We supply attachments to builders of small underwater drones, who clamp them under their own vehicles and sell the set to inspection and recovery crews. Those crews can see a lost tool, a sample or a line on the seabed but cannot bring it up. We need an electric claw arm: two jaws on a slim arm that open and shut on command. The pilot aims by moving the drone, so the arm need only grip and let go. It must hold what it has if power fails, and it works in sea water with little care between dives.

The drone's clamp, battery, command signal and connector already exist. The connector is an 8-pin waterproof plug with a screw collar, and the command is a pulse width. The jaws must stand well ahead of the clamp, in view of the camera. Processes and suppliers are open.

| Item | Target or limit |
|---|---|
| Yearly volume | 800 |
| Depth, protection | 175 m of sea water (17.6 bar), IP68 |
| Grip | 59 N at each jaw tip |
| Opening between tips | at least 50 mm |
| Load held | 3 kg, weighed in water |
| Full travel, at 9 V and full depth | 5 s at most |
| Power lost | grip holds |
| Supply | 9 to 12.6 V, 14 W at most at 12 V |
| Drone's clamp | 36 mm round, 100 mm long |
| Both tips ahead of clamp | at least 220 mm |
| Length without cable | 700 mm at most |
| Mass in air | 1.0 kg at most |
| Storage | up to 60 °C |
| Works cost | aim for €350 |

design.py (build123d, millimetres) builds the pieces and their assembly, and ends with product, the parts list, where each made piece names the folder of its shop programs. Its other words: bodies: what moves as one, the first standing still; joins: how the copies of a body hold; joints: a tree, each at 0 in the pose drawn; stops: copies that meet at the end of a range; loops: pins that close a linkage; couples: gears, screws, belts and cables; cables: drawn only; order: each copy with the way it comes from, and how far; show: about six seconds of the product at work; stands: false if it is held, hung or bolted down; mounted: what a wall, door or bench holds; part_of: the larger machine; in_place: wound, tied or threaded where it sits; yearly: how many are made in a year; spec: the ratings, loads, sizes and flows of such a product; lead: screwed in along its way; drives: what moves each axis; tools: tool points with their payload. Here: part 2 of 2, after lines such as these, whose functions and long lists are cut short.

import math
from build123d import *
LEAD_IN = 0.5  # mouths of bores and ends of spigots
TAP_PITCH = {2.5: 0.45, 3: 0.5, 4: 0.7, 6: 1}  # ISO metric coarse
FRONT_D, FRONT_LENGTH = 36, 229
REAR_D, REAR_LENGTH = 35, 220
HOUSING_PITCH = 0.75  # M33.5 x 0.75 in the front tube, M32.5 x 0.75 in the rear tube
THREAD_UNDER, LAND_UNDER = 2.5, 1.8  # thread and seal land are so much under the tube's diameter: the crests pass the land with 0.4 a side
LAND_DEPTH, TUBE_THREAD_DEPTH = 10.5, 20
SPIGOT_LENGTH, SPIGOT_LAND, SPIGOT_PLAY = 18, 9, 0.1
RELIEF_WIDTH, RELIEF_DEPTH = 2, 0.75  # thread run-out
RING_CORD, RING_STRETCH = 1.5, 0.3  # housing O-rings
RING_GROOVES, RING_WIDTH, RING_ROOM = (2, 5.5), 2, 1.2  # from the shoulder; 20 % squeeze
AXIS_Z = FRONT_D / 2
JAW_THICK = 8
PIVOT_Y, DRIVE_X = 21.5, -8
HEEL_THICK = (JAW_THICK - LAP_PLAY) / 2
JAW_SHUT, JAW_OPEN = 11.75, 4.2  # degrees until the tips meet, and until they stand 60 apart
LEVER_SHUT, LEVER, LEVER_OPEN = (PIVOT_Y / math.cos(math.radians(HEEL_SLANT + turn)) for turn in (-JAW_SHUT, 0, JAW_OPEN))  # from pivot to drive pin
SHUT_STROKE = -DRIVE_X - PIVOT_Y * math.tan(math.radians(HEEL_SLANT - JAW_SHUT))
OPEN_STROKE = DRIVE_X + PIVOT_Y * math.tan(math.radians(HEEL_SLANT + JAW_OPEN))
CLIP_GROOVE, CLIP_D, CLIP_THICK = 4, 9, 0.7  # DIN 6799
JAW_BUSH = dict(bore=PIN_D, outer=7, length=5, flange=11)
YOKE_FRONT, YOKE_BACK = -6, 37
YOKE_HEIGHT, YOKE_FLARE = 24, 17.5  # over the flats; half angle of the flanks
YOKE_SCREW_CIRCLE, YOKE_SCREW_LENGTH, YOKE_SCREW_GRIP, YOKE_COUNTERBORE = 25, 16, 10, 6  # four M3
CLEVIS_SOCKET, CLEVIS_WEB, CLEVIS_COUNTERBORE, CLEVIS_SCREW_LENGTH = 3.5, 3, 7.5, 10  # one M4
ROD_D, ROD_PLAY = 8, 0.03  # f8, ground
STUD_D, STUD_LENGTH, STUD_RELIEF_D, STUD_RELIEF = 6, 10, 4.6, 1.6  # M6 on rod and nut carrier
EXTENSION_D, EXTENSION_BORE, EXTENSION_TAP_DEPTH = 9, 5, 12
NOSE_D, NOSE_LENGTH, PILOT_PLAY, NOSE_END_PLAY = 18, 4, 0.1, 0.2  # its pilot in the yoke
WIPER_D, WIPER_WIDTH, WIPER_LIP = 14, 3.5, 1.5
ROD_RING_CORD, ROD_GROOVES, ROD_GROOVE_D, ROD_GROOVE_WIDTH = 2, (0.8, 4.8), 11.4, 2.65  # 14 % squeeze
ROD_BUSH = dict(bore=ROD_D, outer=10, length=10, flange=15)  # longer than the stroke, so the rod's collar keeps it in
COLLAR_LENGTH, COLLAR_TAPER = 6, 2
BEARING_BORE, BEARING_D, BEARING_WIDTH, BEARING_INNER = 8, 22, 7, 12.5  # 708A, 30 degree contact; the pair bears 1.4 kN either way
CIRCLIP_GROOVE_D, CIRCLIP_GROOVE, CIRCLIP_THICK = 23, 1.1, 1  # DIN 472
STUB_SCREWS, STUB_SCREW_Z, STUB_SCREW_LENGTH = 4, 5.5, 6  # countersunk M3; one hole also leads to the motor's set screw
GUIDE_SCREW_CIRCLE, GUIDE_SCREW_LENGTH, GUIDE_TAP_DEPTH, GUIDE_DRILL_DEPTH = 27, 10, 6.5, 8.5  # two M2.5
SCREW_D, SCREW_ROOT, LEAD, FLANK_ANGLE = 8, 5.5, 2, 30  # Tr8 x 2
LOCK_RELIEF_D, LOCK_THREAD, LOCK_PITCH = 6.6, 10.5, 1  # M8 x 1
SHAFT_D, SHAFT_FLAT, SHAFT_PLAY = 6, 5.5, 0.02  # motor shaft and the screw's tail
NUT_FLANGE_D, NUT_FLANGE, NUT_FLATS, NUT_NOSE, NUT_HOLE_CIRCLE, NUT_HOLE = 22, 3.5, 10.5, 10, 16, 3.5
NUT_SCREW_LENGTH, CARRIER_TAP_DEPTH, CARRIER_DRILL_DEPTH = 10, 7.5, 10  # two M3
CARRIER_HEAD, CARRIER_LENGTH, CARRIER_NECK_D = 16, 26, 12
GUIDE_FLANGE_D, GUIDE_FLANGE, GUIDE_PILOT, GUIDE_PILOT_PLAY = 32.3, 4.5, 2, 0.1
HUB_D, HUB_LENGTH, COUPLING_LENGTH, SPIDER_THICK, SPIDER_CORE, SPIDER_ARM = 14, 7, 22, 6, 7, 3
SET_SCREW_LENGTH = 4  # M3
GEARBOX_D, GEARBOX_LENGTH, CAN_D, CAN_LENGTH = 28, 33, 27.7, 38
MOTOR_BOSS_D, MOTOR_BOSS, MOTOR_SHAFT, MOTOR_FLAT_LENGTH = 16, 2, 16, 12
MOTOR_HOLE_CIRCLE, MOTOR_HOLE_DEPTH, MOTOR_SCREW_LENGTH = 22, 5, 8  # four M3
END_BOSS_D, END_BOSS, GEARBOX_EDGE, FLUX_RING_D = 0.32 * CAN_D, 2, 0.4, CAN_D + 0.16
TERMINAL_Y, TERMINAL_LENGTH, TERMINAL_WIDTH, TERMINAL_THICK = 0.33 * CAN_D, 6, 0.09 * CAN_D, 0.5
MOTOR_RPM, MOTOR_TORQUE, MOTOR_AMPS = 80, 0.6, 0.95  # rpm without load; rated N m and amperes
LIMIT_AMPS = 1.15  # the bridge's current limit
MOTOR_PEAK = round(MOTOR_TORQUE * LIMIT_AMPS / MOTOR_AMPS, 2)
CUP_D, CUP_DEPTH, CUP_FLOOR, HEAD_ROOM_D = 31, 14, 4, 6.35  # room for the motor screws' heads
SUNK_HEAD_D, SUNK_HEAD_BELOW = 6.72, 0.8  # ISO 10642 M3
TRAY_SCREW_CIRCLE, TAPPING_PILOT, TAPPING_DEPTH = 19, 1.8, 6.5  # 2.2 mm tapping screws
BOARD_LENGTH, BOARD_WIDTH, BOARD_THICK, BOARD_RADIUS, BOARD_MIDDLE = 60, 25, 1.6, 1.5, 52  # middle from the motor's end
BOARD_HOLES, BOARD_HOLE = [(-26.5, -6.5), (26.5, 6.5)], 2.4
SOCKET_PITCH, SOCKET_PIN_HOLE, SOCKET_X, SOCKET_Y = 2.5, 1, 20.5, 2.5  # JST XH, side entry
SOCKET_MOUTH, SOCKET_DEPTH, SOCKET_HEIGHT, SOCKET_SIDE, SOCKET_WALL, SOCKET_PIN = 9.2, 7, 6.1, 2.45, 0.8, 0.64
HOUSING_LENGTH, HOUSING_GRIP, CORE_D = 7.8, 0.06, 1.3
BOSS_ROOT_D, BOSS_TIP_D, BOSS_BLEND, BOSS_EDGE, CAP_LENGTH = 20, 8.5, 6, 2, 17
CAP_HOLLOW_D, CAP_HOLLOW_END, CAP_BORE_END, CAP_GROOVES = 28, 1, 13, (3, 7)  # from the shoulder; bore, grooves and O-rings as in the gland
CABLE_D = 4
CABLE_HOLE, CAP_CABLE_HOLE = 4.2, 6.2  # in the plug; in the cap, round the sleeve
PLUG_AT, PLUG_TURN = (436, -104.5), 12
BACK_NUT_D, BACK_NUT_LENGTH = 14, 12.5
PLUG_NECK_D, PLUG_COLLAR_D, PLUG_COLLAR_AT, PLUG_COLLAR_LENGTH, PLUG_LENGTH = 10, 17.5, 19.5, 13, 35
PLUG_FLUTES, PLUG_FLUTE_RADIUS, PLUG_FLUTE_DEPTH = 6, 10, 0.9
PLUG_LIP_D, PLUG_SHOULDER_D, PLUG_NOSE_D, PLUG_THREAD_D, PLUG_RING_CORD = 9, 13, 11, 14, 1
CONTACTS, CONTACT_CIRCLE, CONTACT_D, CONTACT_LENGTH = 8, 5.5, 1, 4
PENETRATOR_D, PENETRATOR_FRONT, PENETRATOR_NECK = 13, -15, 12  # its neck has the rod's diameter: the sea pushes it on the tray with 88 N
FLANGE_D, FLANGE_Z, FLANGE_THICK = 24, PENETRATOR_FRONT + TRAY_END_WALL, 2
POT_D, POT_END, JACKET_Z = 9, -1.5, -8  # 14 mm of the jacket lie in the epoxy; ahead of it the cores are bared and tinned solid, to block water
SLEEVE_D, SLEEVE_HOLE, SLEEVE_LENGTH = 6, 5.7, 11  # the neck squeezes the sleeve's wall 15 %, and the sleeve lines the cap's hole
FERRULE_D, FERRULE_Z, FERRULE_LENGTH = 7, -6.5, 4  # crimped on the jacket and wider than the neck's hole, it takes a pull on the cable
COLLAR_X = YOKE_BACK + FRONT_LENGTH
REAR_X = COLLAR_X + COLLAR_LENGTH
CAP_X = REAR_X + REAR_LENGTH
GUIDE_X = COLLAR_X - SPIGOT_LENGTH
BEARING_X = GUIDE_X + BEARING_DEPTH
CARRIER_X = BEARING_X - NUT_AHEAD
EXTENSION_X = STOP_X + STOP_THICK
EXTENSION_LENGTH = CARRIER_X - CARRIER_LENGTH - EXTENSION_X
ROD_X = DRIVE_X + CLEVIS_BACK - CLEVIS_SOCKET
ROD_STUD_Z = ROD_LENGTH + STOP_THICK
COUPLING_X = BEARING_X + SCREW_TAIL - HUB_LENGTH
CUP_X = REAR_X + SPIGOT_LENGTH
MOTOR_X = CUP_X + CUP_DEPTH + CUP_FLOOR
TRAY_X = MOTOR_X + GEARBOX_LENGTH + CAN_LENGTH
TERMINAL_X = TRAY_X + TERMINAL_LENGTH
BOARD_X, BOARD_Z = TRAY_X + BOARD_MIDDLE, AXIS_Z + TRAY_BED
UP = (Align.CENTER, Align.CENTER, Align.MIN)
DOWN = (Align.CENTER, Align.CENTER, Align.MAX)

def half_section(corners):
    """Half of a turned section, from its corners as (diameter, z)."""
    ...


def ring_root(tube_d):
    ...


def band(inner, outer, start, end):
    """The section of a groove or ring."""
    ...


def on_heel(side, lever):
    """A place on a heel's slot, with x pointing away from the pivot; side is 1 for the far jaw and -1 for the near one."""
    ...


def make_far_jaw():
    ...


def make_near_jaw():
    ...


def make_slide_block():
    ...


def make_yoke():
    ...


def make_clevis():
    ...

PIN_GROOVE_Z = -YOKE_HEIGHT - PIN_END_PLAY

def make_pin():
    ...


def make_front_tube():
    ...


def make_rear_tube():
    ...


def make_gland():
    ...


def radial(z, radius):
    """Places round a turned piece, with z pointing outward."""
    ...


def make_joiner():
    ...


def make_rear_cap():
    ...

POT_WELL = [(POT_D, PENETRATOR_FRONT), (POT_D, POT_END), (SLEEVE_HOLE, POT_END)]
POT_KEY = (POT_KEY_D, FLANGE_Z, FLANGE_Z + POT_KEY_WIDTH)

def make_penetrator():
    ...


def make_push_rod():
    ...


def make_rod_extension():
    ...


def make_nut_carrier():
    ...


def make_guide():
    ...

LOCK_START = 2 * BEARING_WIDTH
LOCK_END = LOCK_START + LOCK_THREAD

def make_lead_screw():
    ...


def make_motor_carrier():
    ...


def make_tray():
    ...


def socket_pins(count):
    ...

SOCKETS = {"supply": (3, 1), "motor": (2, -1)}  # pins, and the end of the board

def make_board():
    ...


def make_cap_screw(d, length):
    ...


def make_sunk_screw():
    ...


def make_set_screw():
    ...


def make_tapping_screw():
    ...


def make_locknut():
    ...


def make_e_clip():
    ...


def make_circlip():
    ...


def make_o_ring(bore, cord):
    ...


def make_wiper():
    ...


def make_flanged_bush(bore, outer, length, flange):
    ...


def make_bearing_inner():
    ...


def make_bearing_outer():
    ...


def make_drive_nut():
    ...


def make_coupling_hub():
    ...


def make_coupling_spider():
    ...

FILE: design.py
def make_gearbox():
    with BuildPart() as box:
        Cylinder(GEARBOX_D / 2, GEARBOX_LENGTH, align=DOWN)
        chamfer(box.edges().filter_by(GeomType.CIRCLE), GEARBOX_EDGE)
        for z in (-MOTOR_HOLE_DEPTH - 1, 2 - GEARBOX_LENGTH):  # joints of front cover, ring gear and motor flange
            revolve(band(GEARBOX_D - 2 * GEARBOX_EDGE, GEARBOX_D, z, z + LEAD_IN), Axis.Z, mode=Mode.SUBTRACT)
        Cylinder(MOTOR_BOSS_D / 2, MOTOR_BOSS, align=UP)
        with PolarLocations(MOTOR_HOLE_CIRCLE / 2, 4, 45):
            Hole(3 / 2, MOTOR_HOLE_DEPTH)  # M3
        Hole(SHAFT_D / 2 + 0.1, MOTOR_HOLE_DEPTH)
    return box.part


def make_motor_can():
    end = -GEARBOX_LENGTH - CAN_LENGTH
    with BuildPart() as can:
        with Locations((0, 0, end)):
            Cylinder(CAN_D / 2, CAN_LENGTH, align=UP)
        fillet(can.edges().sort_by(Axis.Z)[0], 0.03 * CAN_D)
        with Locations((0, 0, end + 0.45 * CAN_LENGTH)):
            Cylinder(FLUX_RING_D / 2, 0.6 * CAN_LENGTH)
        with Locations((0, 0, end)):
            Cylinder(END_BOSS_D / 2, END_BOSS, align=DOWN)
            with GridLocations(2 * TERMINAL_Y, 0, 2, 1):
                Box(TERMINAL_THICK, TERMINAL_WIDTH, TERMINAL_LENGTH, align=DOWN)
    return can.part


def make_motor_shaft():
    with BuildPart() as shaft:
        with Locations((0, 0, MOTOR_SHAFT)):
            Cylinder(SHAFT_D / 2, MOTOR_SHAFT + MOTOR_HOLE_DEPTH, align=DOWN)
        chamfer(shaft.edges().sort_by(Axis.Z)[-1], GEARBOX_EDGE)
        with Locations((SHAFT_FLAT, 0, MOTOR_SHAFT)):
            Box(SHAFT_D, SHAFT_D, MOTOR_FLAT_LENGTH, align=DOWN, mode=Mode.SUBTRACT)
    return shaft.part


def make_socket(count):
    """Its pins stand on the y axis, and its mouth faces +x."""
    width, back = (count - 1) * SOCKET_PITCH + 2 * SOCKET_SIDE, SOCKET_MOUTH - SOCKET_DEPTH
    with BuildPart() as socket:
        with Locations((SOCKET_MOUTH, 0, SOCKET_HEIGHT / 2)):
            Box(SOCKET_DEPTH, width, SOCKET_HEIGHT, align=(Align.MAX, Align.CENTER, Align.CENTER))
            Box(SOCKET_DEPTH - 2 * SOCKET_WALL, width - 2 * SOCKET_WALL, SOCKET_HEIGHT - 2 * SOCKET_WALL, align=(Align.MAX, Align.CENTER, Align.CENTER), mode=Mode.SUBTRACT)
        with Locations((SOCKET_MOUTH, 0, SOCKET_HEIGHT)):
            Box(SOCKET_DEPTH - 2 * SOCKET_WALL, 2 * SOCKET_WALL, 2 * SOCKET_WALL, align=(Align.MAX, Align.CENTER, Align.MAX), mode=Mode.SUBTRACT)  # keyway
        with Locations(*[(0, y, SOCKET_HEIGHT / 2) for y in socket_pins(count)]):
            Box(SOCKET_PIN, SOCKET_PIN, SOCKET_HEIGHT, align=DOWN)
            with Locations((-SOCKET_PIN / 2, 0, 0)):
                Box(SOCKET_MOUTH - 1, SOCKET_PIN, SOCKET_PIN, align=(Align.MIN, Align.CENTER, Align.CENTER))
    return socket.part


HOUSING_SEAT = SOCKET_MOUTH - SOCKET_DEPTH + 2 * SOCKET_WALL


def make_crimp_housing(count):
    """As it sits in its socket."""
    width = (count - 1) * SOCKET_PITCH + 2 * (SOCKET_SIDE - SOCKET_WALL) + HOUSING_GRIP
    with BuildPart() as housing:
        with Locations((HOUSING_SEAT, 0, SOCKET_HEIGHT / 2)):
            Box(HOUSING_LENGTH, width, SOCKET_HEIGHT - 2 * SOCKET_WALL, align=(Align.MIN, Align.CENTER, Align.CENTER))
            with Locations((0, 0, SOCKET_HEIGHT / 2)):
                Box(HOUSING_LENGTH, 1.5 * SOCKET_WALL, SOCKET_WALL, align=(Align.MIN, Align.CENTER, Align.MAX))  # key
            with Locations(*[(0, y, 0) for y in socket_pins(count)]):
                Box(SOCKET_MOUTH - HOUSING_SEAT - 1, SOCKET_PIN, SOCKET_PIN, align=(Align.MIN, Align.CENTER, Align.CENTER), mode=Mode.SUBTRACT)
                with Locations((HOUSING_LENGTH, 0, 0)):
                    Cylinder(CORE_D / 2 + 0.1, 4, rotation=(0, 90, 0), mode=Mode.SUBTRACT)
    return housing.part


SLEEVE_Z = CAP_LENGTH - SLEEVE_LENGTH
CORE_PLACES = [(y * (CORE_D + 0.2), 0) for y in (-1, 0, 1)]  # where the cable's three cores leave the potting


def make_potting():
    with BuildPart() as potting:
        revolve(half_section([(0, PENETRATOR_FRONT), *POT_WELL, (SLEEVE_HOLE, SLEEVE_Z), (CABLE_D, SLEEVE_Z), (CABLE_D, JACKET_Z), (0, JACKET_Z)]), Axis.Z)
        revolve(band(SLEEVE_D, *POT_KEY), Axis.Z)
        add(make_cable_ferrule(), mode=Mode.SUBTRACT)
        with Locations((0, 0, PENETRATOR_FRONT)):
            with Locations(*CORE_PLACES):
                Cylinder(CORE_D / 2, JACKET_Z - PENETRATOR_FRONT - 1, align=UP, mode=Mode.SUBTRACT)
    return potting.part


def make_cable_sleeve():
    with BuildPart() as sleeve:
        revolve(band(CABLE_D, SLEEVE_D, SLEEVE_Z, CAP_LENGTH), Axis.Z)
    return sleeve.part


def make_cable_ferrule():
    with BuildPart() as ferrule:
        revolve(band(CABLE_D, FERRULE_D, FERRULE_Z, FERRULE_Z + FERRULE_LENGTH), Axis.Z)
    return ferrule.part


def make_plug_body():
    shoulder = PLUG_COLLAR_AT + 2
    with BuildPart() as body:
        revolve(half_section([(0, BACK_NUT_LENGTH), (CABLE_HOLE, BACK_NUT_LENGTH), (CABLE_HOLE, 3), (PLUG_NECK_D, 3), (PLUG_NECK_D, PLUG_COLLAR_AT), (PLUG_LIP_D, PLUG_COLLAR_AT),
                              (PLUG_LIP_D, shoulder), (PLUG_SHOULDER_D, shoulder), (PLUG_SHOULDER_D, shoulder + 3),
                              (PLUG_NOSE_D, shoulder + 3), (PLUG_NOSE_D, PLUG_LENGTH - LEAD_IN), (PLUG_NOSE_D - 2 * LEAD_IN, PLUG_LENGTH), (0, PLUG_LENGTH)]), Axis.Z)
        revolve(band(PLUG_NOSE_D - 1.5 * PLUG_RING_CORD, PLUG_SHOULDER_D, shoulder + 5, shoulder + 5 + 1.4 * PLUG_RING_CORD), Axis.Z, mode=Mode.SUBTRACT)
        with Locations((0, 0, PLUG_LENGTH)):
            Hole(PLUG_NOSE_D / 2 - 1.2, CONTACT_LENGTH + 1)
            with Locations((PLUG_NOSE_D / 2 - 1.2, 0, 0)):
                Box(1.2, 1.2, CONTACT_LENGTH + 1, align=DOWN)  # key
        with Locations((0, 0, PLUG_LENGTH - CONTACT_LENGTH - 1)):
            Cylinder(CONTACT_D / 2, CONTACT_LENGTH, align=UP)
            with PolarLocations(CONTACT_CIRCLE / 2, CONTACTS - 1, 180):
                Cylinder(CONTACT_D / 2, CONTACT_LENGTH, align=UP)
    return body.part


def make_plug_collar():
    with BuildPart() as collar:
        Cylinder(PLUG_COLLAR_D / 2, PLUG_COLLAR_LENGTH, align=UP)
        fillet(collar.edges().sort_by(Axis.Z)[0], 2)
        chamfer(collar.edges().sort_by(Axis.Z)[-1], LEAD_IN)
        with PolarLocations(PLUG_COLLAR_D / 2 + PLUG_FLUTE_RADIUS - PLUG_FLUTE_DEPTH, PLUG_FLUTES, 180 / PLUG_FLUTES):
            Cylinder(PLUG_FLUTE_RADIUS, PLUG_COLLAR_LENGTH, align=UP, mode=Mode.SUBTRACT)  # grip
        with Locations((0, 0, PLUG_COLLAR_LENGTH)):
            CounterBoreHole(PLUG_LIP_D / 2 + 0.02, PLUG_THREAD_D / 2, PLUG_COLLAR_LENGTH - 2)
    return collar.part


def make_plug_back_nut():
    with BuildPart() as nut:
        Cylinder(BACK_NUT_D / 2, BACK_NUT_LENGTH, align=UP)
        fillet(nut.edges().sort_by(Axis.Z)[0], 3)
        chamfer(nut.edges().sort_by(Axis.Z)[-1], LEAD_IN)
        with Locations((0, 0, BACK_NUT_LENGTH)):
            CounterBoreHole(CABLE_HOLE / 2, PLUG_NECK_D / 2, BACK_NUT_LENGTH - 3)
    return nut.part


# ---------------------------------------------------------------- Assembly

def aft(x, spin=0):
    """On the arm's axis, with the piece's z toward the cable."""
    return Location((x, 0, AXIS_Z), (0, 90, spin))


def fore(x, spin=0):
    """On the arm's axis, with the piece's z toward the jaws."""
    return Location((x, 0, AXIS_Z), (0, -90, spin))


FLIP = Rot(180, 0, 0)
PIVOTS = [Location((0, side * PIVOT_Y, AXIS_Z)) for side in (1, -1)]
PINS = [*PIVOTS, Location((DRIVE_X, 0, AXIS_Z))]
HUBS = [aft(COUPLING_X, 90), fore(COUPLING_X + COUPLING_LENGTH)]
PLUG = Location((*PLUG_AT, PLUG_COLLAR_D / 2), -PLUG_TURN) * Rot(0, -90, 0)
PLUG_RING_Z = PLUG_COLLAR_AT + 7 + 0.7 * PLUG_RING_CORD
SOCKET_AT = {name: Location((BOARD_X + end * SOCKET_X, -end * SOCKET_Y, BOARD_Z + BOARD_THICK), 90 - 90 * end) for name, (count, end) in SOCKETS.items()}
BLOCKS = [at * on_heel(side, LEVER) * Pos(0, 0, -side * (JAW_THICK - HEEL_THICK) / 2) for at, side in zip(PIVOTS, (1, -1))]
PENETRATOR = aft(CAP_X, 90)
RING_Z = [z + RING_WIDTH / 2 for z in RING_GROOVES]

if __name__ == "__main__":
    pin, clip, hub, block = make_pin(), make_e_clip(), make_coupling_hub(), make_slide_block()
    jaw_bush, rod_ring = make_flanged_bush(**JAW_BUSH), make_o_ring(ROD_D, ROD_RING_CORD)
    front_ring, rear_ring = (make_o_ring(ring_root(d) - RING_STRETCH, RING_CORD) for d in (FRONT_D, REAR_D))
    inner_ring, outer_ring = make_bearing_inner(), make_bearing_outer()
    assembly = Compound(children=[
        aft(YOKE_BACK) * make_front_tube(),  # Front tube-1
        aft(COLLAR_X) * make_joiner(),  # Joiner-1
        aft(REAR_X) * make_rear_tube(),  # Rear tube-1
        aft(CAP_X) * make_rear_cap(),  # Rear cap-1
        aft(YOKE_BACK) * make_gland(),  # Gland-1
        Location((0, 0, AXIS_Z)) * make_yoke(),  # Yoke-1
        *[fore(YOKE_BACK - YOKE_SCREW_GRIP) * at * make_cap_screw(3, YOKE_SCREW_LENGTH) for at in PolarLocations(YOKE_SCREW_CIRCLE / 2, 4)],  # Yoke screw
        *[aft(x) * front_ring for x in [YOKE_BACK + z for z in RING_Z] + [COLLAR_X - z for z in RING_Z]],  # Front O-ring
        *[aft(x) * rear_ring for x in [REAR_X + z for z in RING_Z] + [CAP_X - z for z in RING_Z]],  # Rear O-ring
        *[aft(YOKE_BACK + z + ROD_GROOVE_WIDTH / 2) * rod_ring for z in ROD_GROOVES],  # Rod O-ring
        fore(YOKE_BACK - NOSE_LENGTH + WIPER_WIDTH) * make_wiper(),  # Wiper-1
        aft(YOKE_BACK + SPIGOT_LENGTH) * make_flanged_bush(**ROD_BUSH),  # Rod bush-1
        PIVOTS[0] * make_far_jaw(),  # Far jaw-1
        PIVOTS[1] * make_near_jaw(),  # Near jaw-1
        *[at * turn * Pos(0, 0, JAW_THICK / 2) * jaw_bush for at in PIVOTS for turn in (Rot(), FLIP)],  # Jaw bush
        *[at * block for at in BLOCKS],  # Slide block
        *[at * Pos(0, 0, YOKE_HEIGHT / 2) * pin for at in PINS],  # Pin
        *[at * Pos(0, 0, YOKE_HEIGHT / 2 + PIN_GROOVE_Z - CLIP_THICK) * clip for at in PINS],  # E-clip
        PINS[2] * make_clevis(),  # Clevis-1
        fore(ROD_X - CLEVIS_WEB) * make_cap_screw(4, CLEVIS_SCREW_LENGTH),  # Clevis screw-1
        aft(ROD_X) * make_push_rod(),  # Push rod-1
        aft(EXTENSION_X) * make_rod_extension(),  # Rod extension-1
        fore(CARRIER_X) * make_nut_carrier(),  # Nut carrier-1
        aft(CARRIER_X) * make_drive_nut(),  # Drive nut-1
        *[aft(CARRIER_X + NUT_FLANGE) * at * make_cap_screw(3, NUT_SCREW_LENGTH) for at in PolarLocations(NUT_HOLE_CIRCLE / 2, 2)],  # Nut screw
        fore(GUIDE_X) * make_guide(),  # Guide-1
        *[fore(GUIDE_X - GUIDE_FLANGE) * at * make_cap_screw(2.5, GUIDE_SCREW_LENGTH) for at in PolarLocations(GUIDE_SCREW_CIRCLE / 2, 2, 90)],  # Guide screw
        aft(BEARING_X) * make_lead_screw(),  # Lead screw-1
        *[aft(BEARING_X + k * BEARING_WIDTH) * inner_ring for k in range(2)],  # Bearing inner ring
        *[aft(BEARING_X + k * BEARING_WIDTH) * outer_ring for k in range(2)],  # Bearing outer ring
        aft(BEARING_X - CIRCLIP_THICK) * make_circlip(),  # Circlip-1
        aft(BEARING_X + LOCK_START) * make_locknut(),  # Locknut-1
        *[at * hub for at in HUBS],  # Coupling hub
        aft(COUPLING_X + COUPLING_LENGTH / 2) * make_coupling_spider(),  # Coupling spider-1
        *[at * Location((SHAFT_FLAT - SHAFT_D / 2 + SET_SCREW_LENGTH, 0, HUB_LENGTH / 2), (0, 90, 0)) * make_set_screw() for at in HUBS],  # Set screw
        aft(CUP_X) * make_motor_carrier(),  # Motor carrier-1
        *[aft(CUP_X) * at * make_sunk_screw() for at in radial(STUB_SCREW_Z, CUP_D / 2 - SUNK_HEAD_BELOW)],  # Carrier screw
        fore(MOTOR_X, 90) * make_gearbox(),  # Gearbox-1
        fore(MOTOR_X, 90) * make_motor_can(),  # Motor-1
        fore(MOTOR_X) * make_motor_shaft(),  # Motor shaft-1
        *[fore(CUP_X + CUP_DEPTH) * at * make_cap_screw(3, MOTOR_SCREW_LENGTH) for at in PolarLocations(MOTOR_HOLE_CIRCLE / 2, 4, 45)],  # Motor screw
        aft(TRAY_X, 90) * make_tray(),  # Tray-1
        *[PENETRATOR * Pos(0, 0, FLANGE_Z + FLANGE_THICK) * at * make_tapping_screw() for at in PolarLocations(TRAY_SCREW_CIRCLE / 2, 2, 90)],  # Tray screw
        Location((BOARD_X, 0, BOARD_Z)) * make_board(),  # Board-1
        *[Location((BOARD_X + x, y, BOARD_Z + BOARD_THICK)) * make_tapping_screw() for x, y in BOARD_HOLES],  # Board screw
        SOCKET_AT["supply"] * make_socket(3),  # Supply socket-1
        SOCKET_AT["supply"] * make_crimp_housing(3),  # Supply plug-1
        SOCKET_AT["motor"] * make_socket(2),  # Motor socket-1
        SOCKET_AT["motor"] * make_crimp_housing(2),  # Motor plug-1
        PENETRATOR * make_penetrator(),  # Penetrator-1
        *[aft(CAP_X + z + ROD_GROOVE_WIDTH / 2) * rod_ring for z in CAP_GROOVES],  # Penetrator O-ring
        PENETRATOR * make_cable_sleeve(),  # Cable sleeve-1
        PENETRATOR * make_cable_ferrule(),  # Cable ferrule-1
        PENETRATOR * make_potting(),  # Potting-1
        PLUG * make_plug_body(),  # Plug body-1
        PLUG * Pos(0, 0, PLUG_COLLAR_AT) * make_plug_collar(),  # Plug collar-1
        PLUG * make_plug_back_nut(),  # Plug back nut-1
        PLUG * Pos(0, 0, PLUG_RING_Z) * make_o_ring(PLUG_NOSE_D - 1.5 * PLUG_RING_CORD, PLUG_RING_CORD),  # Plug O-ring-1
    ])


# ---------------------------------------------------------------- Product

def copies(name, *numbers):
    return [f"{name}-{n}" for n in numbers]


def thread(male, d, pitch, start, end, x=0, y=0):
    return {"male": male, "d": d, "pitch": pitch, "from": [x, y, start], "to": [x, y, end]}


def spigot_thread(tube_d, shoulder, way):
    return thread(True, tube_d - THREAD_UNDER, HOUSING_PITCH, shoulder + way * SPIGOT_LENGTH, shoulder + way * (SPIGOT_LAND + RELIEF_WIDTH))


def tube_threads(tube_d, length):
    return [thread(False, tube_d - THREAD_UNDER, HOUSING_PITCH, end + way * LAND_DEPTH, end + way * TUBE_THREAD_DEPTH) for end, way in ((0, 1), (length, -1))]


def made(folder, material, finish, *threads):
    return {"folder": folder, "material": material, "finish": finish, **({"threads": list(threads)} if threads else {})}


def stainless(name):
    return {"bought": name, "material": "stainless steel 316", "finish": "stainless steel"}


def o_ring(bore, cord):
    return {"bought": f"ORING {bore:g}x{cord:g}", "material": "rubber NBR", "finish": "black rubber"}


def bush(bore, outer, length, flange):
    return {"bought": f"flanged plain bush {bore:g} x {outer:g} x {length:g}, flange {flange:g}, acetal, for use under water", "material": "acetal (POM)", "finish": "dark grey plastic"}


def point(place, *at):
    return list((place * Pos(*at)).position)


def wire_end(name, y):
    """Where a core enters its crimp housing."""
    return point(SOCKET_AT[name], HOUSING_SEAT + HOUSING_LENGTH, y, SOCKET_HEIGHT / 2)


def motor_lead(side, y):
    """From a terminal to the motor plug."""
    return [["housing", [TERMINAL_X, side * TERMINAL_Y, AXIS_Z], [1, -side / 2, 0.3]], ["housing", wire_end("motor", y), AFT]]


def block_slide(jaw, at):
    return {"name": f"{jaw} block", "type": "slide", "on": f"{jaw} jaw", "moves": f"{jaw} block", "at": point(at), "axis": list(at.x_axis.direction),
            "range": [LEVER_SHUT - LEVER, LEVER_OPEN - LEVER]}


ALLOY, BLACK, ORANGE = "aluminium 6061-T6", "#15151c anodised aluminium", "#ff5a0a anodised aluminium"
GEAR_MOTOR = f"planetary gear motor {GEARBOX_D} mm, 12 V, {MOTOR_RPM} rpm, {MOTOR_TORQUE} N m"  # brushed, 100:1
COUPLING = "jaw coupling 14 x 22, bores 6, 1.2 N m"
BEARING = "angular contact ball bearing 708A, 8 x 22 x 7, greased, one of a matched pair, back to back"
CABLE_PLUG = "8-pin waterproof cable plug with screw collar, 30 V 2 A, IP68"
FORE, AFT, FAR, NEAR, ABOVE, BELOW = [-1, 0, 0], [1, 0, 0], [0, 1, 0], [0, -1, 0], [0, 0, 1], [0, 0, -1]
PLUG_WAY = [-math.cos(math.radians(PLUG_TURN)), math.sin(math.radians(PLUG_TURN)), 0]
TURN_PER_MM = 360 / LEAD
SCREW_OPEN, SCREW_SHUT = OPEN_STROKE * TURN_PER_MM, -SHUT_STROKE * TURN_PER_MM
# Both tips at 59 N take 580 N on the rod when shut, and 645 N with the friction of blocks, bushes, seals and guide.
# The greased screw (friction 0.15 at most) gives 686 N at the rated torque, which is 63 N at the tips, and 835 N at the current limit.
GRIP_X, GRIP_FORCE = -108, 59  # at each tip, in newtons
FAR_TIP, NEAR_TIP = [GRIP_X, PIVOT_Y + 3, AXIS_Z], [GRIP_X, -PIVOT_Y, AXIS_Z]
DEPTH_BAR = 17.6  # 175 m of sea water

product = {
    "name": "ROV robotic claw arm",
    "yearly": 800,
    "part_of": "underwater drone",
    "stands": False,
    "mounted": ["Front tube-1"],  # in the drone's clamp
    "pieces": {
        "Front tube": made("front_tube", ALLOY, BLACK, *tube_threads(FRONT_D, FRONT_LENGTH)),
        "Rear tube": made("rear_tube", ALLOY, BLACK, *tube_threads(REAR_D, REAR_LENGTH)),
        "Joiner": made("joiner", ALLOY, BLACK, spigot_thread(FRONT_D, 0, -1), spigot_thread(REAR_D, COLLAR_LENGTH, 1)),
        "Rear cap": made("rear_cap", ALLOY, ORANGE, spigot_thread(REAR_D, 0, -1)),
        "Gland": made("gland", ALLOY, BLACK, spigot_thread(FRONT_D, 0, 1)),
        "Yoke": made("yoke", ALLOY, ORANGE),
        "Far jaw": made("far_jaw", ALLOY, BLACK),
        "Near jaw": made("near_jaw", ALLOY, BLACK),
        "Slide block": made("slide_block", "acetal (POM)", "black plastic"),
        "Clevis": made("clevis", ALLOY, BLACK),
        "Pin": made("pin", "stainless steel 316", "stainless steel"),
        "Push rod": made("push_rod", "stainless steel 316", "stainless steel", thread(True, STUD_D, TAP_PITCH[6], ROD_STUD_Z + STUD_LENGTH, ROD_STUD_Z + STUD_RELIEF)),
        "Rod extension": made("rod_extension", ALLOY, "aluminium", thread(False, STUD_D, TAP_PITCH[6], 0, EXTENSION_TAP_DEPTH),
                              thread(False, STUD_D, TAP_PITCH[6], EXTENSION_LENGTH, EXTENSION_LENGTH - EXTENSION_TAP_DEPTH)),
        "Nut carrier": made("nut_carrier", ALLOY, "aluminium", thread(True, STUD_D, TAP_PITCH[6], CARRIER_LENGTH + STUD_LENGTH, CARRIER_LENGTH + STUD_RELIEF)),
        "Guide": made("guide", "acetal (POM)", "white plastic"),
        "Lead screw": made("lead_screw", "stainless steel 303", "stainless steel", thread(True, BEARING_BORE, LOCK_PITCH, LOCK_END, LOCK_START)),
        "Motor carrier": made("motor_carrier", ALLOY, "aluminium"),
        "Tray": made("tray", "acetal (POM)", "black plastic"),
        "Penetrator": made("penetrator", ALLOY, BLACK),
        "Board": made("board", "FR4", "green"),
        "Yoke screw": stainless(f"ISO4762 M3x{YOKE_SCREW_LENGTH}"),
        "Clevis screw": stainless(f"ISO4762 M4x{CLEVIS_SCREW_LENGTH}"),
        "Nut screw": stainless(f"ISO4762 M3x{NUT_SCREW_LENGTH}"),
        "Guide screw": stainless(f"ISO4762 M2.5x{GUIDE_SCREW_LENGTH}"),
        "Motor screw": stainless(f"ISO4762 M3x{MOTOR_SCREW_LENGTH}"),
        "Tray screw": stainless("TAPPING 2.2x6.5"),
        "Carrier screw": stainless(f"ISO10642 M3x{STUB_SCREW_LENGTH}"),
        "Set screw": stainless(f"ISO4026 M3x{SET_SCREW_LENGTH}"),
        "Board screw": stainless("TAPPING 2.2x6.5"),
        "Locknut": stainless("ISO10511 M8x1"),
        "E-clip": stainless(f"DIN6799 {CLIP_GROOVE}"),
        "Circlip": {"bought": "bore circlip DIN 472 22 x 1, groove 23 x 1.1", "material": "spring steel", "finish": "blackened spring steel", "grams": 1},
        "Front O-ring": o_ring(ring_root(FRONT_D) - RING_STRETCH, RING_CORD),
        "Rear O-ring": o_ring(ring_root(REAR_D) - RING_STRETCH, RING_CORD),
        "Rod O-ring": o_ring(ROD_D, ROD_RING_CORD),
        "Penetrator O-ring": o_ring(ROD_D, ROD_RING_CORD),
        "Wiper": {"bought": "rod wiper 8 x 14 x 3.5, polyurethane", "material": "polyurethane rubber", "finish": "blue rubber", "grams": 0.4},
        "Rod bush": {**bush(**ROD_BUSH), "grams": 0.55},

        "Jaw bush": {**bush(**JAW_BUSH), "grams": 0.22},
        "Bearing inner ring": {"bought": BEARING, "material": "bearing steel 100Cr6", "finish": "steel", "grams": 3},
        "Bearing outer ring": {"bought": BEARING, "material": "bearing steel 100Cr6", "finish": "steel", "grams": 9},
        "Drive nut": {"bought": "flanged lead screw nut Tr8 x 2, with flats, lubricated with MoS2 grease", "material": "brass", "finish": "brass", "grams": 9},
        "Coupling hub": {"bought": COUPLING, "material": "aluminium", "finish": "aluminium", "grams": 3,
                         "threads": [{"male": False, "d": 3, "pitch": TAP_PITCH[3], "from": [HUB_D / 2, 0, HUB_LENGTH / 2], "to": [SHAFT_D / 2, 0, HUB_LENGTH / 2]}]},
        "Coupling spider": {"bought": COUPLING, "material": "polyurethane rubber", "finish": "yellow rubber", "grams": 0.5},
        "Gearbox": {"bought": GEAR_MOTOR, "material": "steel and zinc", "finish": "steel", "grams": 85.8,
                    "threads": [thread(False, 3, TAP_PITCH[3], 0, -MOTOR_HOLE_DEPTH, at.position.X, at.position.Y) for at in PolarLocations(MOTOR_HOLE_CIRCLE / 2, 4, 45)]},
        "Motor": {"bought": GEAR_MOTOR, "material": "zinc steel", "finish": "grey zinc steel", "grams": 85},
        "Motor shaft": {"bought": GEAR_MOTOR, "material": "steel C45", "finish": "steel", "grams": 5.3},
        "Supply socket": {"bought": "JST S3B-XH-A board socket, 3 A", "material": "PA6", "finish": "white plastic", "grams": 0.4},
        "Supply plug": {"bought": "JST XHP-3 crimp plug, 3 A", "material": "PA6", "finish": "white plastic", "grams": 0.3},
        "Motor socket": {"bought": "JST S2B-XH-A board socket, 3 A", "material": "PA6", "finish": "white plastic", "grams": 0.3},
        "Motor plug": {"bought": "JST XHP-2 crimp plug, 3 A", "material": "PA6", "finish": "white plastic", "grams": 0.2},
        "Cable sleeve": {"bought": f"rubber cable sleeve {CABLE_D} x {SLEEVE_D}, cut {SLEEVE_LENGTH} long", "material": "rubber NBR", "finish": "black rubber", "grams": 0.25},
        "Cable ferrule": {"bought": f"aluminium crimp ferrule {CABLE_D} x {FERRULE_D}, {FERRULE_LENGTH} long", "material": "aluminium", "finish": "aluminium", "grams": 0.3},
        "Potting": {"bought": "marine epoxy potting compound", "material": "epoxy resin", "finish": "black plastic", "grams": 1},
        "Plug body": {"bought": CABLE_PLUG, "material": "PA6", "finish": "black plastic", "grams": 5},
        "Plug collar": {"bought": CABLE_PLUG, "material": "PA6", "finish": "black plastic", "grams": 2},
        "Plug back nut": {"bought": CABLE_PLUG, "material": "PA6", "finish": "black plastic", "grams": 2},
        "Plug O-ring": {"bought": CABLE_PLUG, "material": "rubber NBR", "finish": "black rubber", "grams": 0.1},
    },
    "bodies": {
        "housing": ["Front tube-1"],
        "screw": ["Lead screw-1", "Locknut-1", "Coupling spider-1", "Motor shaft-1", *copies("Bearing inner ring", 1, 2), *copies("Coupling hub", 1, 2), *copies("Set screw", 1, 2)],
        "rod": ["Drive nut-1", "Nut carrier-1", "Rod extension-1", "Push rod-1", "Clevis-1", "Clevis screw-1", "Pin-3", "E-clip-3", *copies("Nut screw", 1, 2)],
        "far jaw": ["Far jaw-1", *copies("Jaw bush", 1, 2)],
        "near jaw": ["Near jaw-1", *copies("Jaw bush", 3, 4)],
        "far block": ["Slide block-1"],
        "near block": ["Slide block-2"],
    },
    # Against sea water every hole in the head is anodised; its pins, the rod's end and the yoke's face and screws go in with a PTFE barrier paste.
    # Tube threads and O-rings get silicone grease, and the joints 8 N m: by the yoke's flats, a strap wrench on the tubes and a split collet on the cap.
    "joins": [
        *[[f"Jaw bush-{n}", jaw, "press"] for jaw, numbers in (("Far jaw-1", (1, 2)), ("Near jaw-1", (3, 4))) for n in numbers],
        *[[f"Bearing inner ring-{n}", "Lead screw-1", "press"] for n in (1, 2)],
        *[[f"E-clip-{n}", f"Pin-{n}", "snap"] for n in (1, 2, 3)],
        ["Rod bush-1", "Gland-1", "press"],
        ["Wiper-1", "Gland-1", "press"],
        ["Circlip-1", "Joiner-1", "snap"],
        ["Tray-1", "Motor-1", "press"],
        ["Cable sleeve-1", "Penetrator-1", "press"],
        ["Potting-1", "Penetrator-1", "glue"],
        ["Cable ferrule-1", "Potting-1", "glue"],
        ["Supply socket-1", "Board-1", "solder"],
        ["Motor socket-1", "Board-1", "solder"],
        ["Supply plug-1", "Supply socket-1", "press"],  # held by the housing's friction lock
        ["Motor plug-1", "Motor socket-1", "press"],  # likewise
    ],
    "joints": [
        {"name": "screw", "type": "hinge", "on": "housing", "moves": "screw", "at": [BEARING_X + BEARING_WIDTH, 0, AXIS_Z], "axis": AFT, "range": [SCREW_SHUT, SCREW_OPEN]},
        {"name": "rod", "type": "slide", "on": "housing", "moves": "rod", "at": [YOKE_BACK + SPIGOT_LENGTH, 0, AXIS_Z], "axis": FORE, "range": [-SHUT_STROKE, OPEN_STROKE]},
        {"name": "far jaw", "type": "hinge", "on": "housing", "moves": "far jaw", "at": point(PIVOTS[0]), "axis": BELOW, "range": [-JAW_SHUT, JAW_OPEN]},
        {"name": "near jaw", "type": "hinge", "on": "housing", "moves": "near jaw", "at": point(PIVOTS[1]), "axis": ABOVE, "range": [-JAW_SHUT, JAW_OPEN]},
        *[block_slide(jaw, at) for jaw, at in zip(("far", "near"), BLOCKS)],
    ],
    "couples": [{"follows": "rod", "drive": "screw", "ratio": 1 / TURN_PER_MM, "between": ["Drive nut-1", "Lead screw-1"]}],
    "loops": [{"between": [f"{jaw} block", "rod"], "at": point(at), "axis": ABOVE} for jaw, at in zip(("far", "near"), BLOCKS)],
    "stops": [{"joint": "screw", "at": SCREW_OPEN, "between": ["Push rod-1", "Rod bush-1"]},
              {"joint": "screw", "at": SCREW_SHUT, "between": ["Far jaw-1", "Near jaw-1"]}],
    "drives": [{"joint": "screw", "by": ["Gearbox-1", "Motor shaft-1"], "rated": MOTOR_TORQUE, "peak": MOTOR_PEAK, "speed": 6 * MOTOR_RPM, "brake": False}],
    "tools": [{"on": "Near jaw-1", "at": NEAR_TIP, "payload_kg": 3}],
    # Rails: 9 to 12.6 V, 1.2 A at most, from the drone's battery through plug, cable, supply socket, a 1.5 A fuse and a diode;
    # 3.3 V, 10 mA, from the board's regulator for the controller.
    # Motor: 0.95 A rated; the H-bridge limits it to 1.15 A and shorts it at rest; two 0.25 mm2 leads from the motor socket.
    # Command: pulse width on the cable's third core, to the controller. Sensors, both on the board: the battery divider,
    # and the bridge's current mirror, which reads the winding's current also while the bridge chops: 2.7 V at 0.95 A, 3.3 V in a stall.
    # No brake, encoder, limit switch or stop button: the screw locks itself. The controller slows the motor when the jaws touch, and stops the bridge
    # at the grip current, which is set against a force gauge; at half of it near the open stop; after 5 s; on a lost signal and on low voltage. Its program is left out
    "cables": [
        {"d": CABLE_D, "finish": "black rubber", "through": [
            ["housing", [CAP_X + JACKET_Z, 0, AXIS_Z], AFT], ["housing", [CAP_X + CAP_LENGTH, 0, AXIS_Z], AFT],
            ["housing", [524, -15, 16], [0.15, -1, -0.2]], ["housing", [523, -54, 9], [-0.28, -1, -0.1]], ["housing", [502, -86, 5], [-0.75, -0.65, 0]],
            ["housing", [469, -103, 5], [-1, -0.16, 0.05]], ["housing", point(PLUG), PLUG_WAY], ["housing", point(PLUG, 0, 0, BACK_NUT_LENGTH), PLUG_WAY]]},
        *[{"d": CORE_D, "finish": f"{colour} plastic", "through": [
            ["housing", point(PENETRATOR, *place, JACKET_Z - 1), FORE], ["housing", point(PENETRATOR, *place, PENETRATOR_FRONT), FORE], ["housing", wire_end("supply", y), FORE]]}
          for colour, place, y in zip(("yellow", "black", "red"), CORE_PLACES, socket_pins(3))],
        *[{"d": CORE_D, "finish": f"{colour} plastic", "through": motor_lead(side, y)} for colour, side, y in zip(("red", "black"), (1, -1), socket_pins(2))],
    ],
    "order": [
        {"put": ["Joiner-1"]},
        {"group": "spindle", "steps": [
            {"put": ["Lead screw-1"]},
            {"put": ["Bearing inner ring-1", "Bearing outer ring-1"], "from": AFT, "travel": 40},
            {"put": ["Bearing inner ring-2", "Bearing outer ring-2"], "from": AFT, "travel": 35},
            {"put": ["Locknut-1"], "from": AFT, "travel": 25},
            {"put": ["Coupling hub-1"], "from": AFT, "travel": 15},
            {"put": ["Set screw-1"], "from": FAR, "travel": 10},
            {"put": ["Coupling spider-1"], "from": AFT, "travel": 15}]},
        {"put": ["@spindle"], "from": FORE, "travel": 55},
        {"put": ["Circlip-1"], "from": FORE, "travel": 40},
        {"group": "gear motor", "steps": [
            {"put": ["Gearbox-1", "Motor-1", "Motor shaft-1"]},
            {"put": ["Motor carrier-1"], "from": FORE, "travel": 25},
            {"put": copies("Motor screw", 1, 2, 3, 4), "from": FORE, "travel": 25},
            {"put": ["Coupling hub-2"], "from": FORE, "travel": 15},
            {"put": ["Set screw-2"], "from": ABOVE, "travel": 15}]},
        {"put": ["@gear motor"], "from": AFT, "travel": 25},
        *[{"put": [f"Carrier screw-{n}"], "from": list((aft(0) * at).z_axis.direction), "travel": 10} for n, at in enumerate(radial(0, 0), 1)],
        {"group": "nut", "steps": [
            {"put": ["Nut carrier-1"]},
            {"put": ["Rod extension-1"], "from": FORE, "travel": 15},  # spanners on its flats and on the carrier's head
            {"put": ["Drive nut-1"], "from": AFT, "travel": 15},
            {"put": copies("Nut screw", 1, 2), "from": AFT, "travel": 15}]},
        {"put": ["@nut"], "from": FORE, "travel": 22, "lead": LEAD, "at": [0, 0, AXIS_Z]},  # screw, nut and the carrier's bore are first packed with MoS2 grease
        {"put": ["Guide-1"], "from": FORE, "travel": 195},
        {"put": copies("Guide screw", 1, 2), "from": FORE, "travel": 30},
        {"put": ["Push rod-1"], "from": FORE, "travel": 15},  # spanners on its collar and on the extension's flats
        {"put": ["Tray-1"], "from": AFT, "travel": 25},  # over the motor's leads
        {"group": "cable end", "steps": [
            {"put": ["Penetrator-1"]},
            {"put": ["Cable sleeve-1"], "from": AFT, "travel": 10},
            {"put": ["Cable ferrule-1"], "from": FORE, "travel": 15},
            {"put": ["Potting-1"], "in_place": "poured"}]},
        {"put": ["@cable end"], "from": AFT, "travel": 10},
        {"put": copies("Tray screw", 1, 2), "from": AFT, "travel": 15},
        {"group": "board", "steps": [
            {"put": ["Board-1"]},
            {"put": ["Supply socket-1", "Motor socket-1"], "from": ABOVE, "travel": 8}]},
        {"put": ["@board"], "from": ABOVE, "travel": 20},
        {"put": copies("Board screw", 1, 2), "from": ABOVE, "travel": 15},
        {"put": ["Supply plug-1"], "from": AFT, "travel": 7},
        {"put": ["Motor plug-1"], "from": FORE, "travel": 7},  # the drive is now wired, and is run in the open
        *[{"put": [f"Front O-ring-{n}"], "in_place": "opened"} for n in (3, 4)],
        *[{"put": [f"Rear O-ring-{n}"], "in_place": "opened"} for n in (1, 2)],
        {"put": ["Front tube-1"], "from": FORE, "travel": 260},
        {"put": ["Rear tube-1"], "from": AFT, "travel": 240},  # over the cable, which has no plug yet
        {"group": "cap", "steps": [
            {"put": ["Rear cap-1"]},
            {"put": copies("Penetrator O-ring", 1, 2), "in_place": "opened"},
            {"put": copies("Rear O-ring", 3, 4), "in_place": "opened"}]},
        {"put": ["@cap"], "from": AFT, "travel": 35},  # likewise; it turns on the penetrator's neck
        {"group": "head", "steps": [
            {"put": ["Gland-1"]},
            {"put": copies("Rod O-ring", 1, 2), "in_place": "opened"},
            {"put": ["Rod bush-1"], "from": AFT, "travel": 10},
            {"put": ["Wiper-1"], "from": FORE, "travel": 8},
            {"put": copies("Front O-ring", 1, 2), "in_place": "opened"},
            {"put": ["Yoke-1"], "from": FORE, "travel": 10},
            {"put": copies("Yoke screw", 1, 2, 3, 4), "from": FORE, "travel": 50}]},
        {"put": ["@head"], "from": FORE, "travel": 50},
        {"put": ["Clevis-1"], "from": FORE, "travel": 25},
        {"put": ["Clevis screw-1"], "from": FORE, "travel": 35},
        *[step for jaw, first, block, way, lap in (("Far jaw", 1, 1, FAR, ABOVE), ("Near jaw", 3, 2, NEAR, BELOW)) for step in (
            {"group": jaw.lower(), "steps": [
                {"put": [f"{jaw}-1"]},
                {"put": [f"Jaw bush-{first}"], "from": ABOVE, "travel": 6},
                {"put": [f"Jaw bush-{first + 1}"], "from": BELOW, "travel": 6},
                {"put": [f"Slide block-{block}"], "from": lap, "travel": 10}]},  # stiff marine grease keeps it in its slot until the pin is in
            {"put": [f"@{jaw.lower()}"], "from": way, "travel": 40})],
        {"put": copies("Pin", 1, 2, 3), "from": ABOVE, "travel": 35},
        {"put": copies("E-clip", 1, 2, 3), "from": FORE, "travel": 10},
        {"put": ["Plug body-1", "Plug collar-1", "Plug back nut-1", "Plug O-ring-1"], "from": ABOVE, "travel": 20},
    ],
    "spec": {"size": [622, None, FRONT_D], "grams": 776, "volts": 12, "watts": round(12 * LIMIT_AMPS), "ip": 68,
             "work": [{"drive": "screw", "by": "motor", "out": "near jaw", "travel": JAW_SHUT + JAW_OPEN, "newtons": -2 * GRIP_FORCE * GRIP_X, "rated": 1000 * MOTOR_TORQUE}],  # for both jaws
             "loads": [{"on": "Far jaw-1", "newtons": GRIP_FORCE, "way": FAR, "at": FAR_TIP},
                       {"on": "Near jaw-1", "newtons": GRIP_FORCE, "way": NEAR, "at": NEAR_TIP},
                       {"joint": "screw", "newton_metres": MOTOR_PEAK},
                       {"on": "Penetrator-1", "newtons": round(DEPTH_BAR / 10 * math.pi * (ROD_D / 2) ** 2), "way": FORE, "at": point(PENETRATOR, 0, 0, PENETRATOR_NECK)},
                       {"in": "Front tube-1", "bar": DEPTH_BAR}, {"in": "Rear tube-1", "bar": DEPTH_BAR}]},
    "show": [{"move": {"screw": turn}, "seconds": round(abs(turn - last) / (6 * MOTOR_RPM), 1)} for last, turn in ((0, SCREW_OPEN), (SCREW_OPEN, SCREW_SHUT), (SCREW_SHUT, 0))],
}
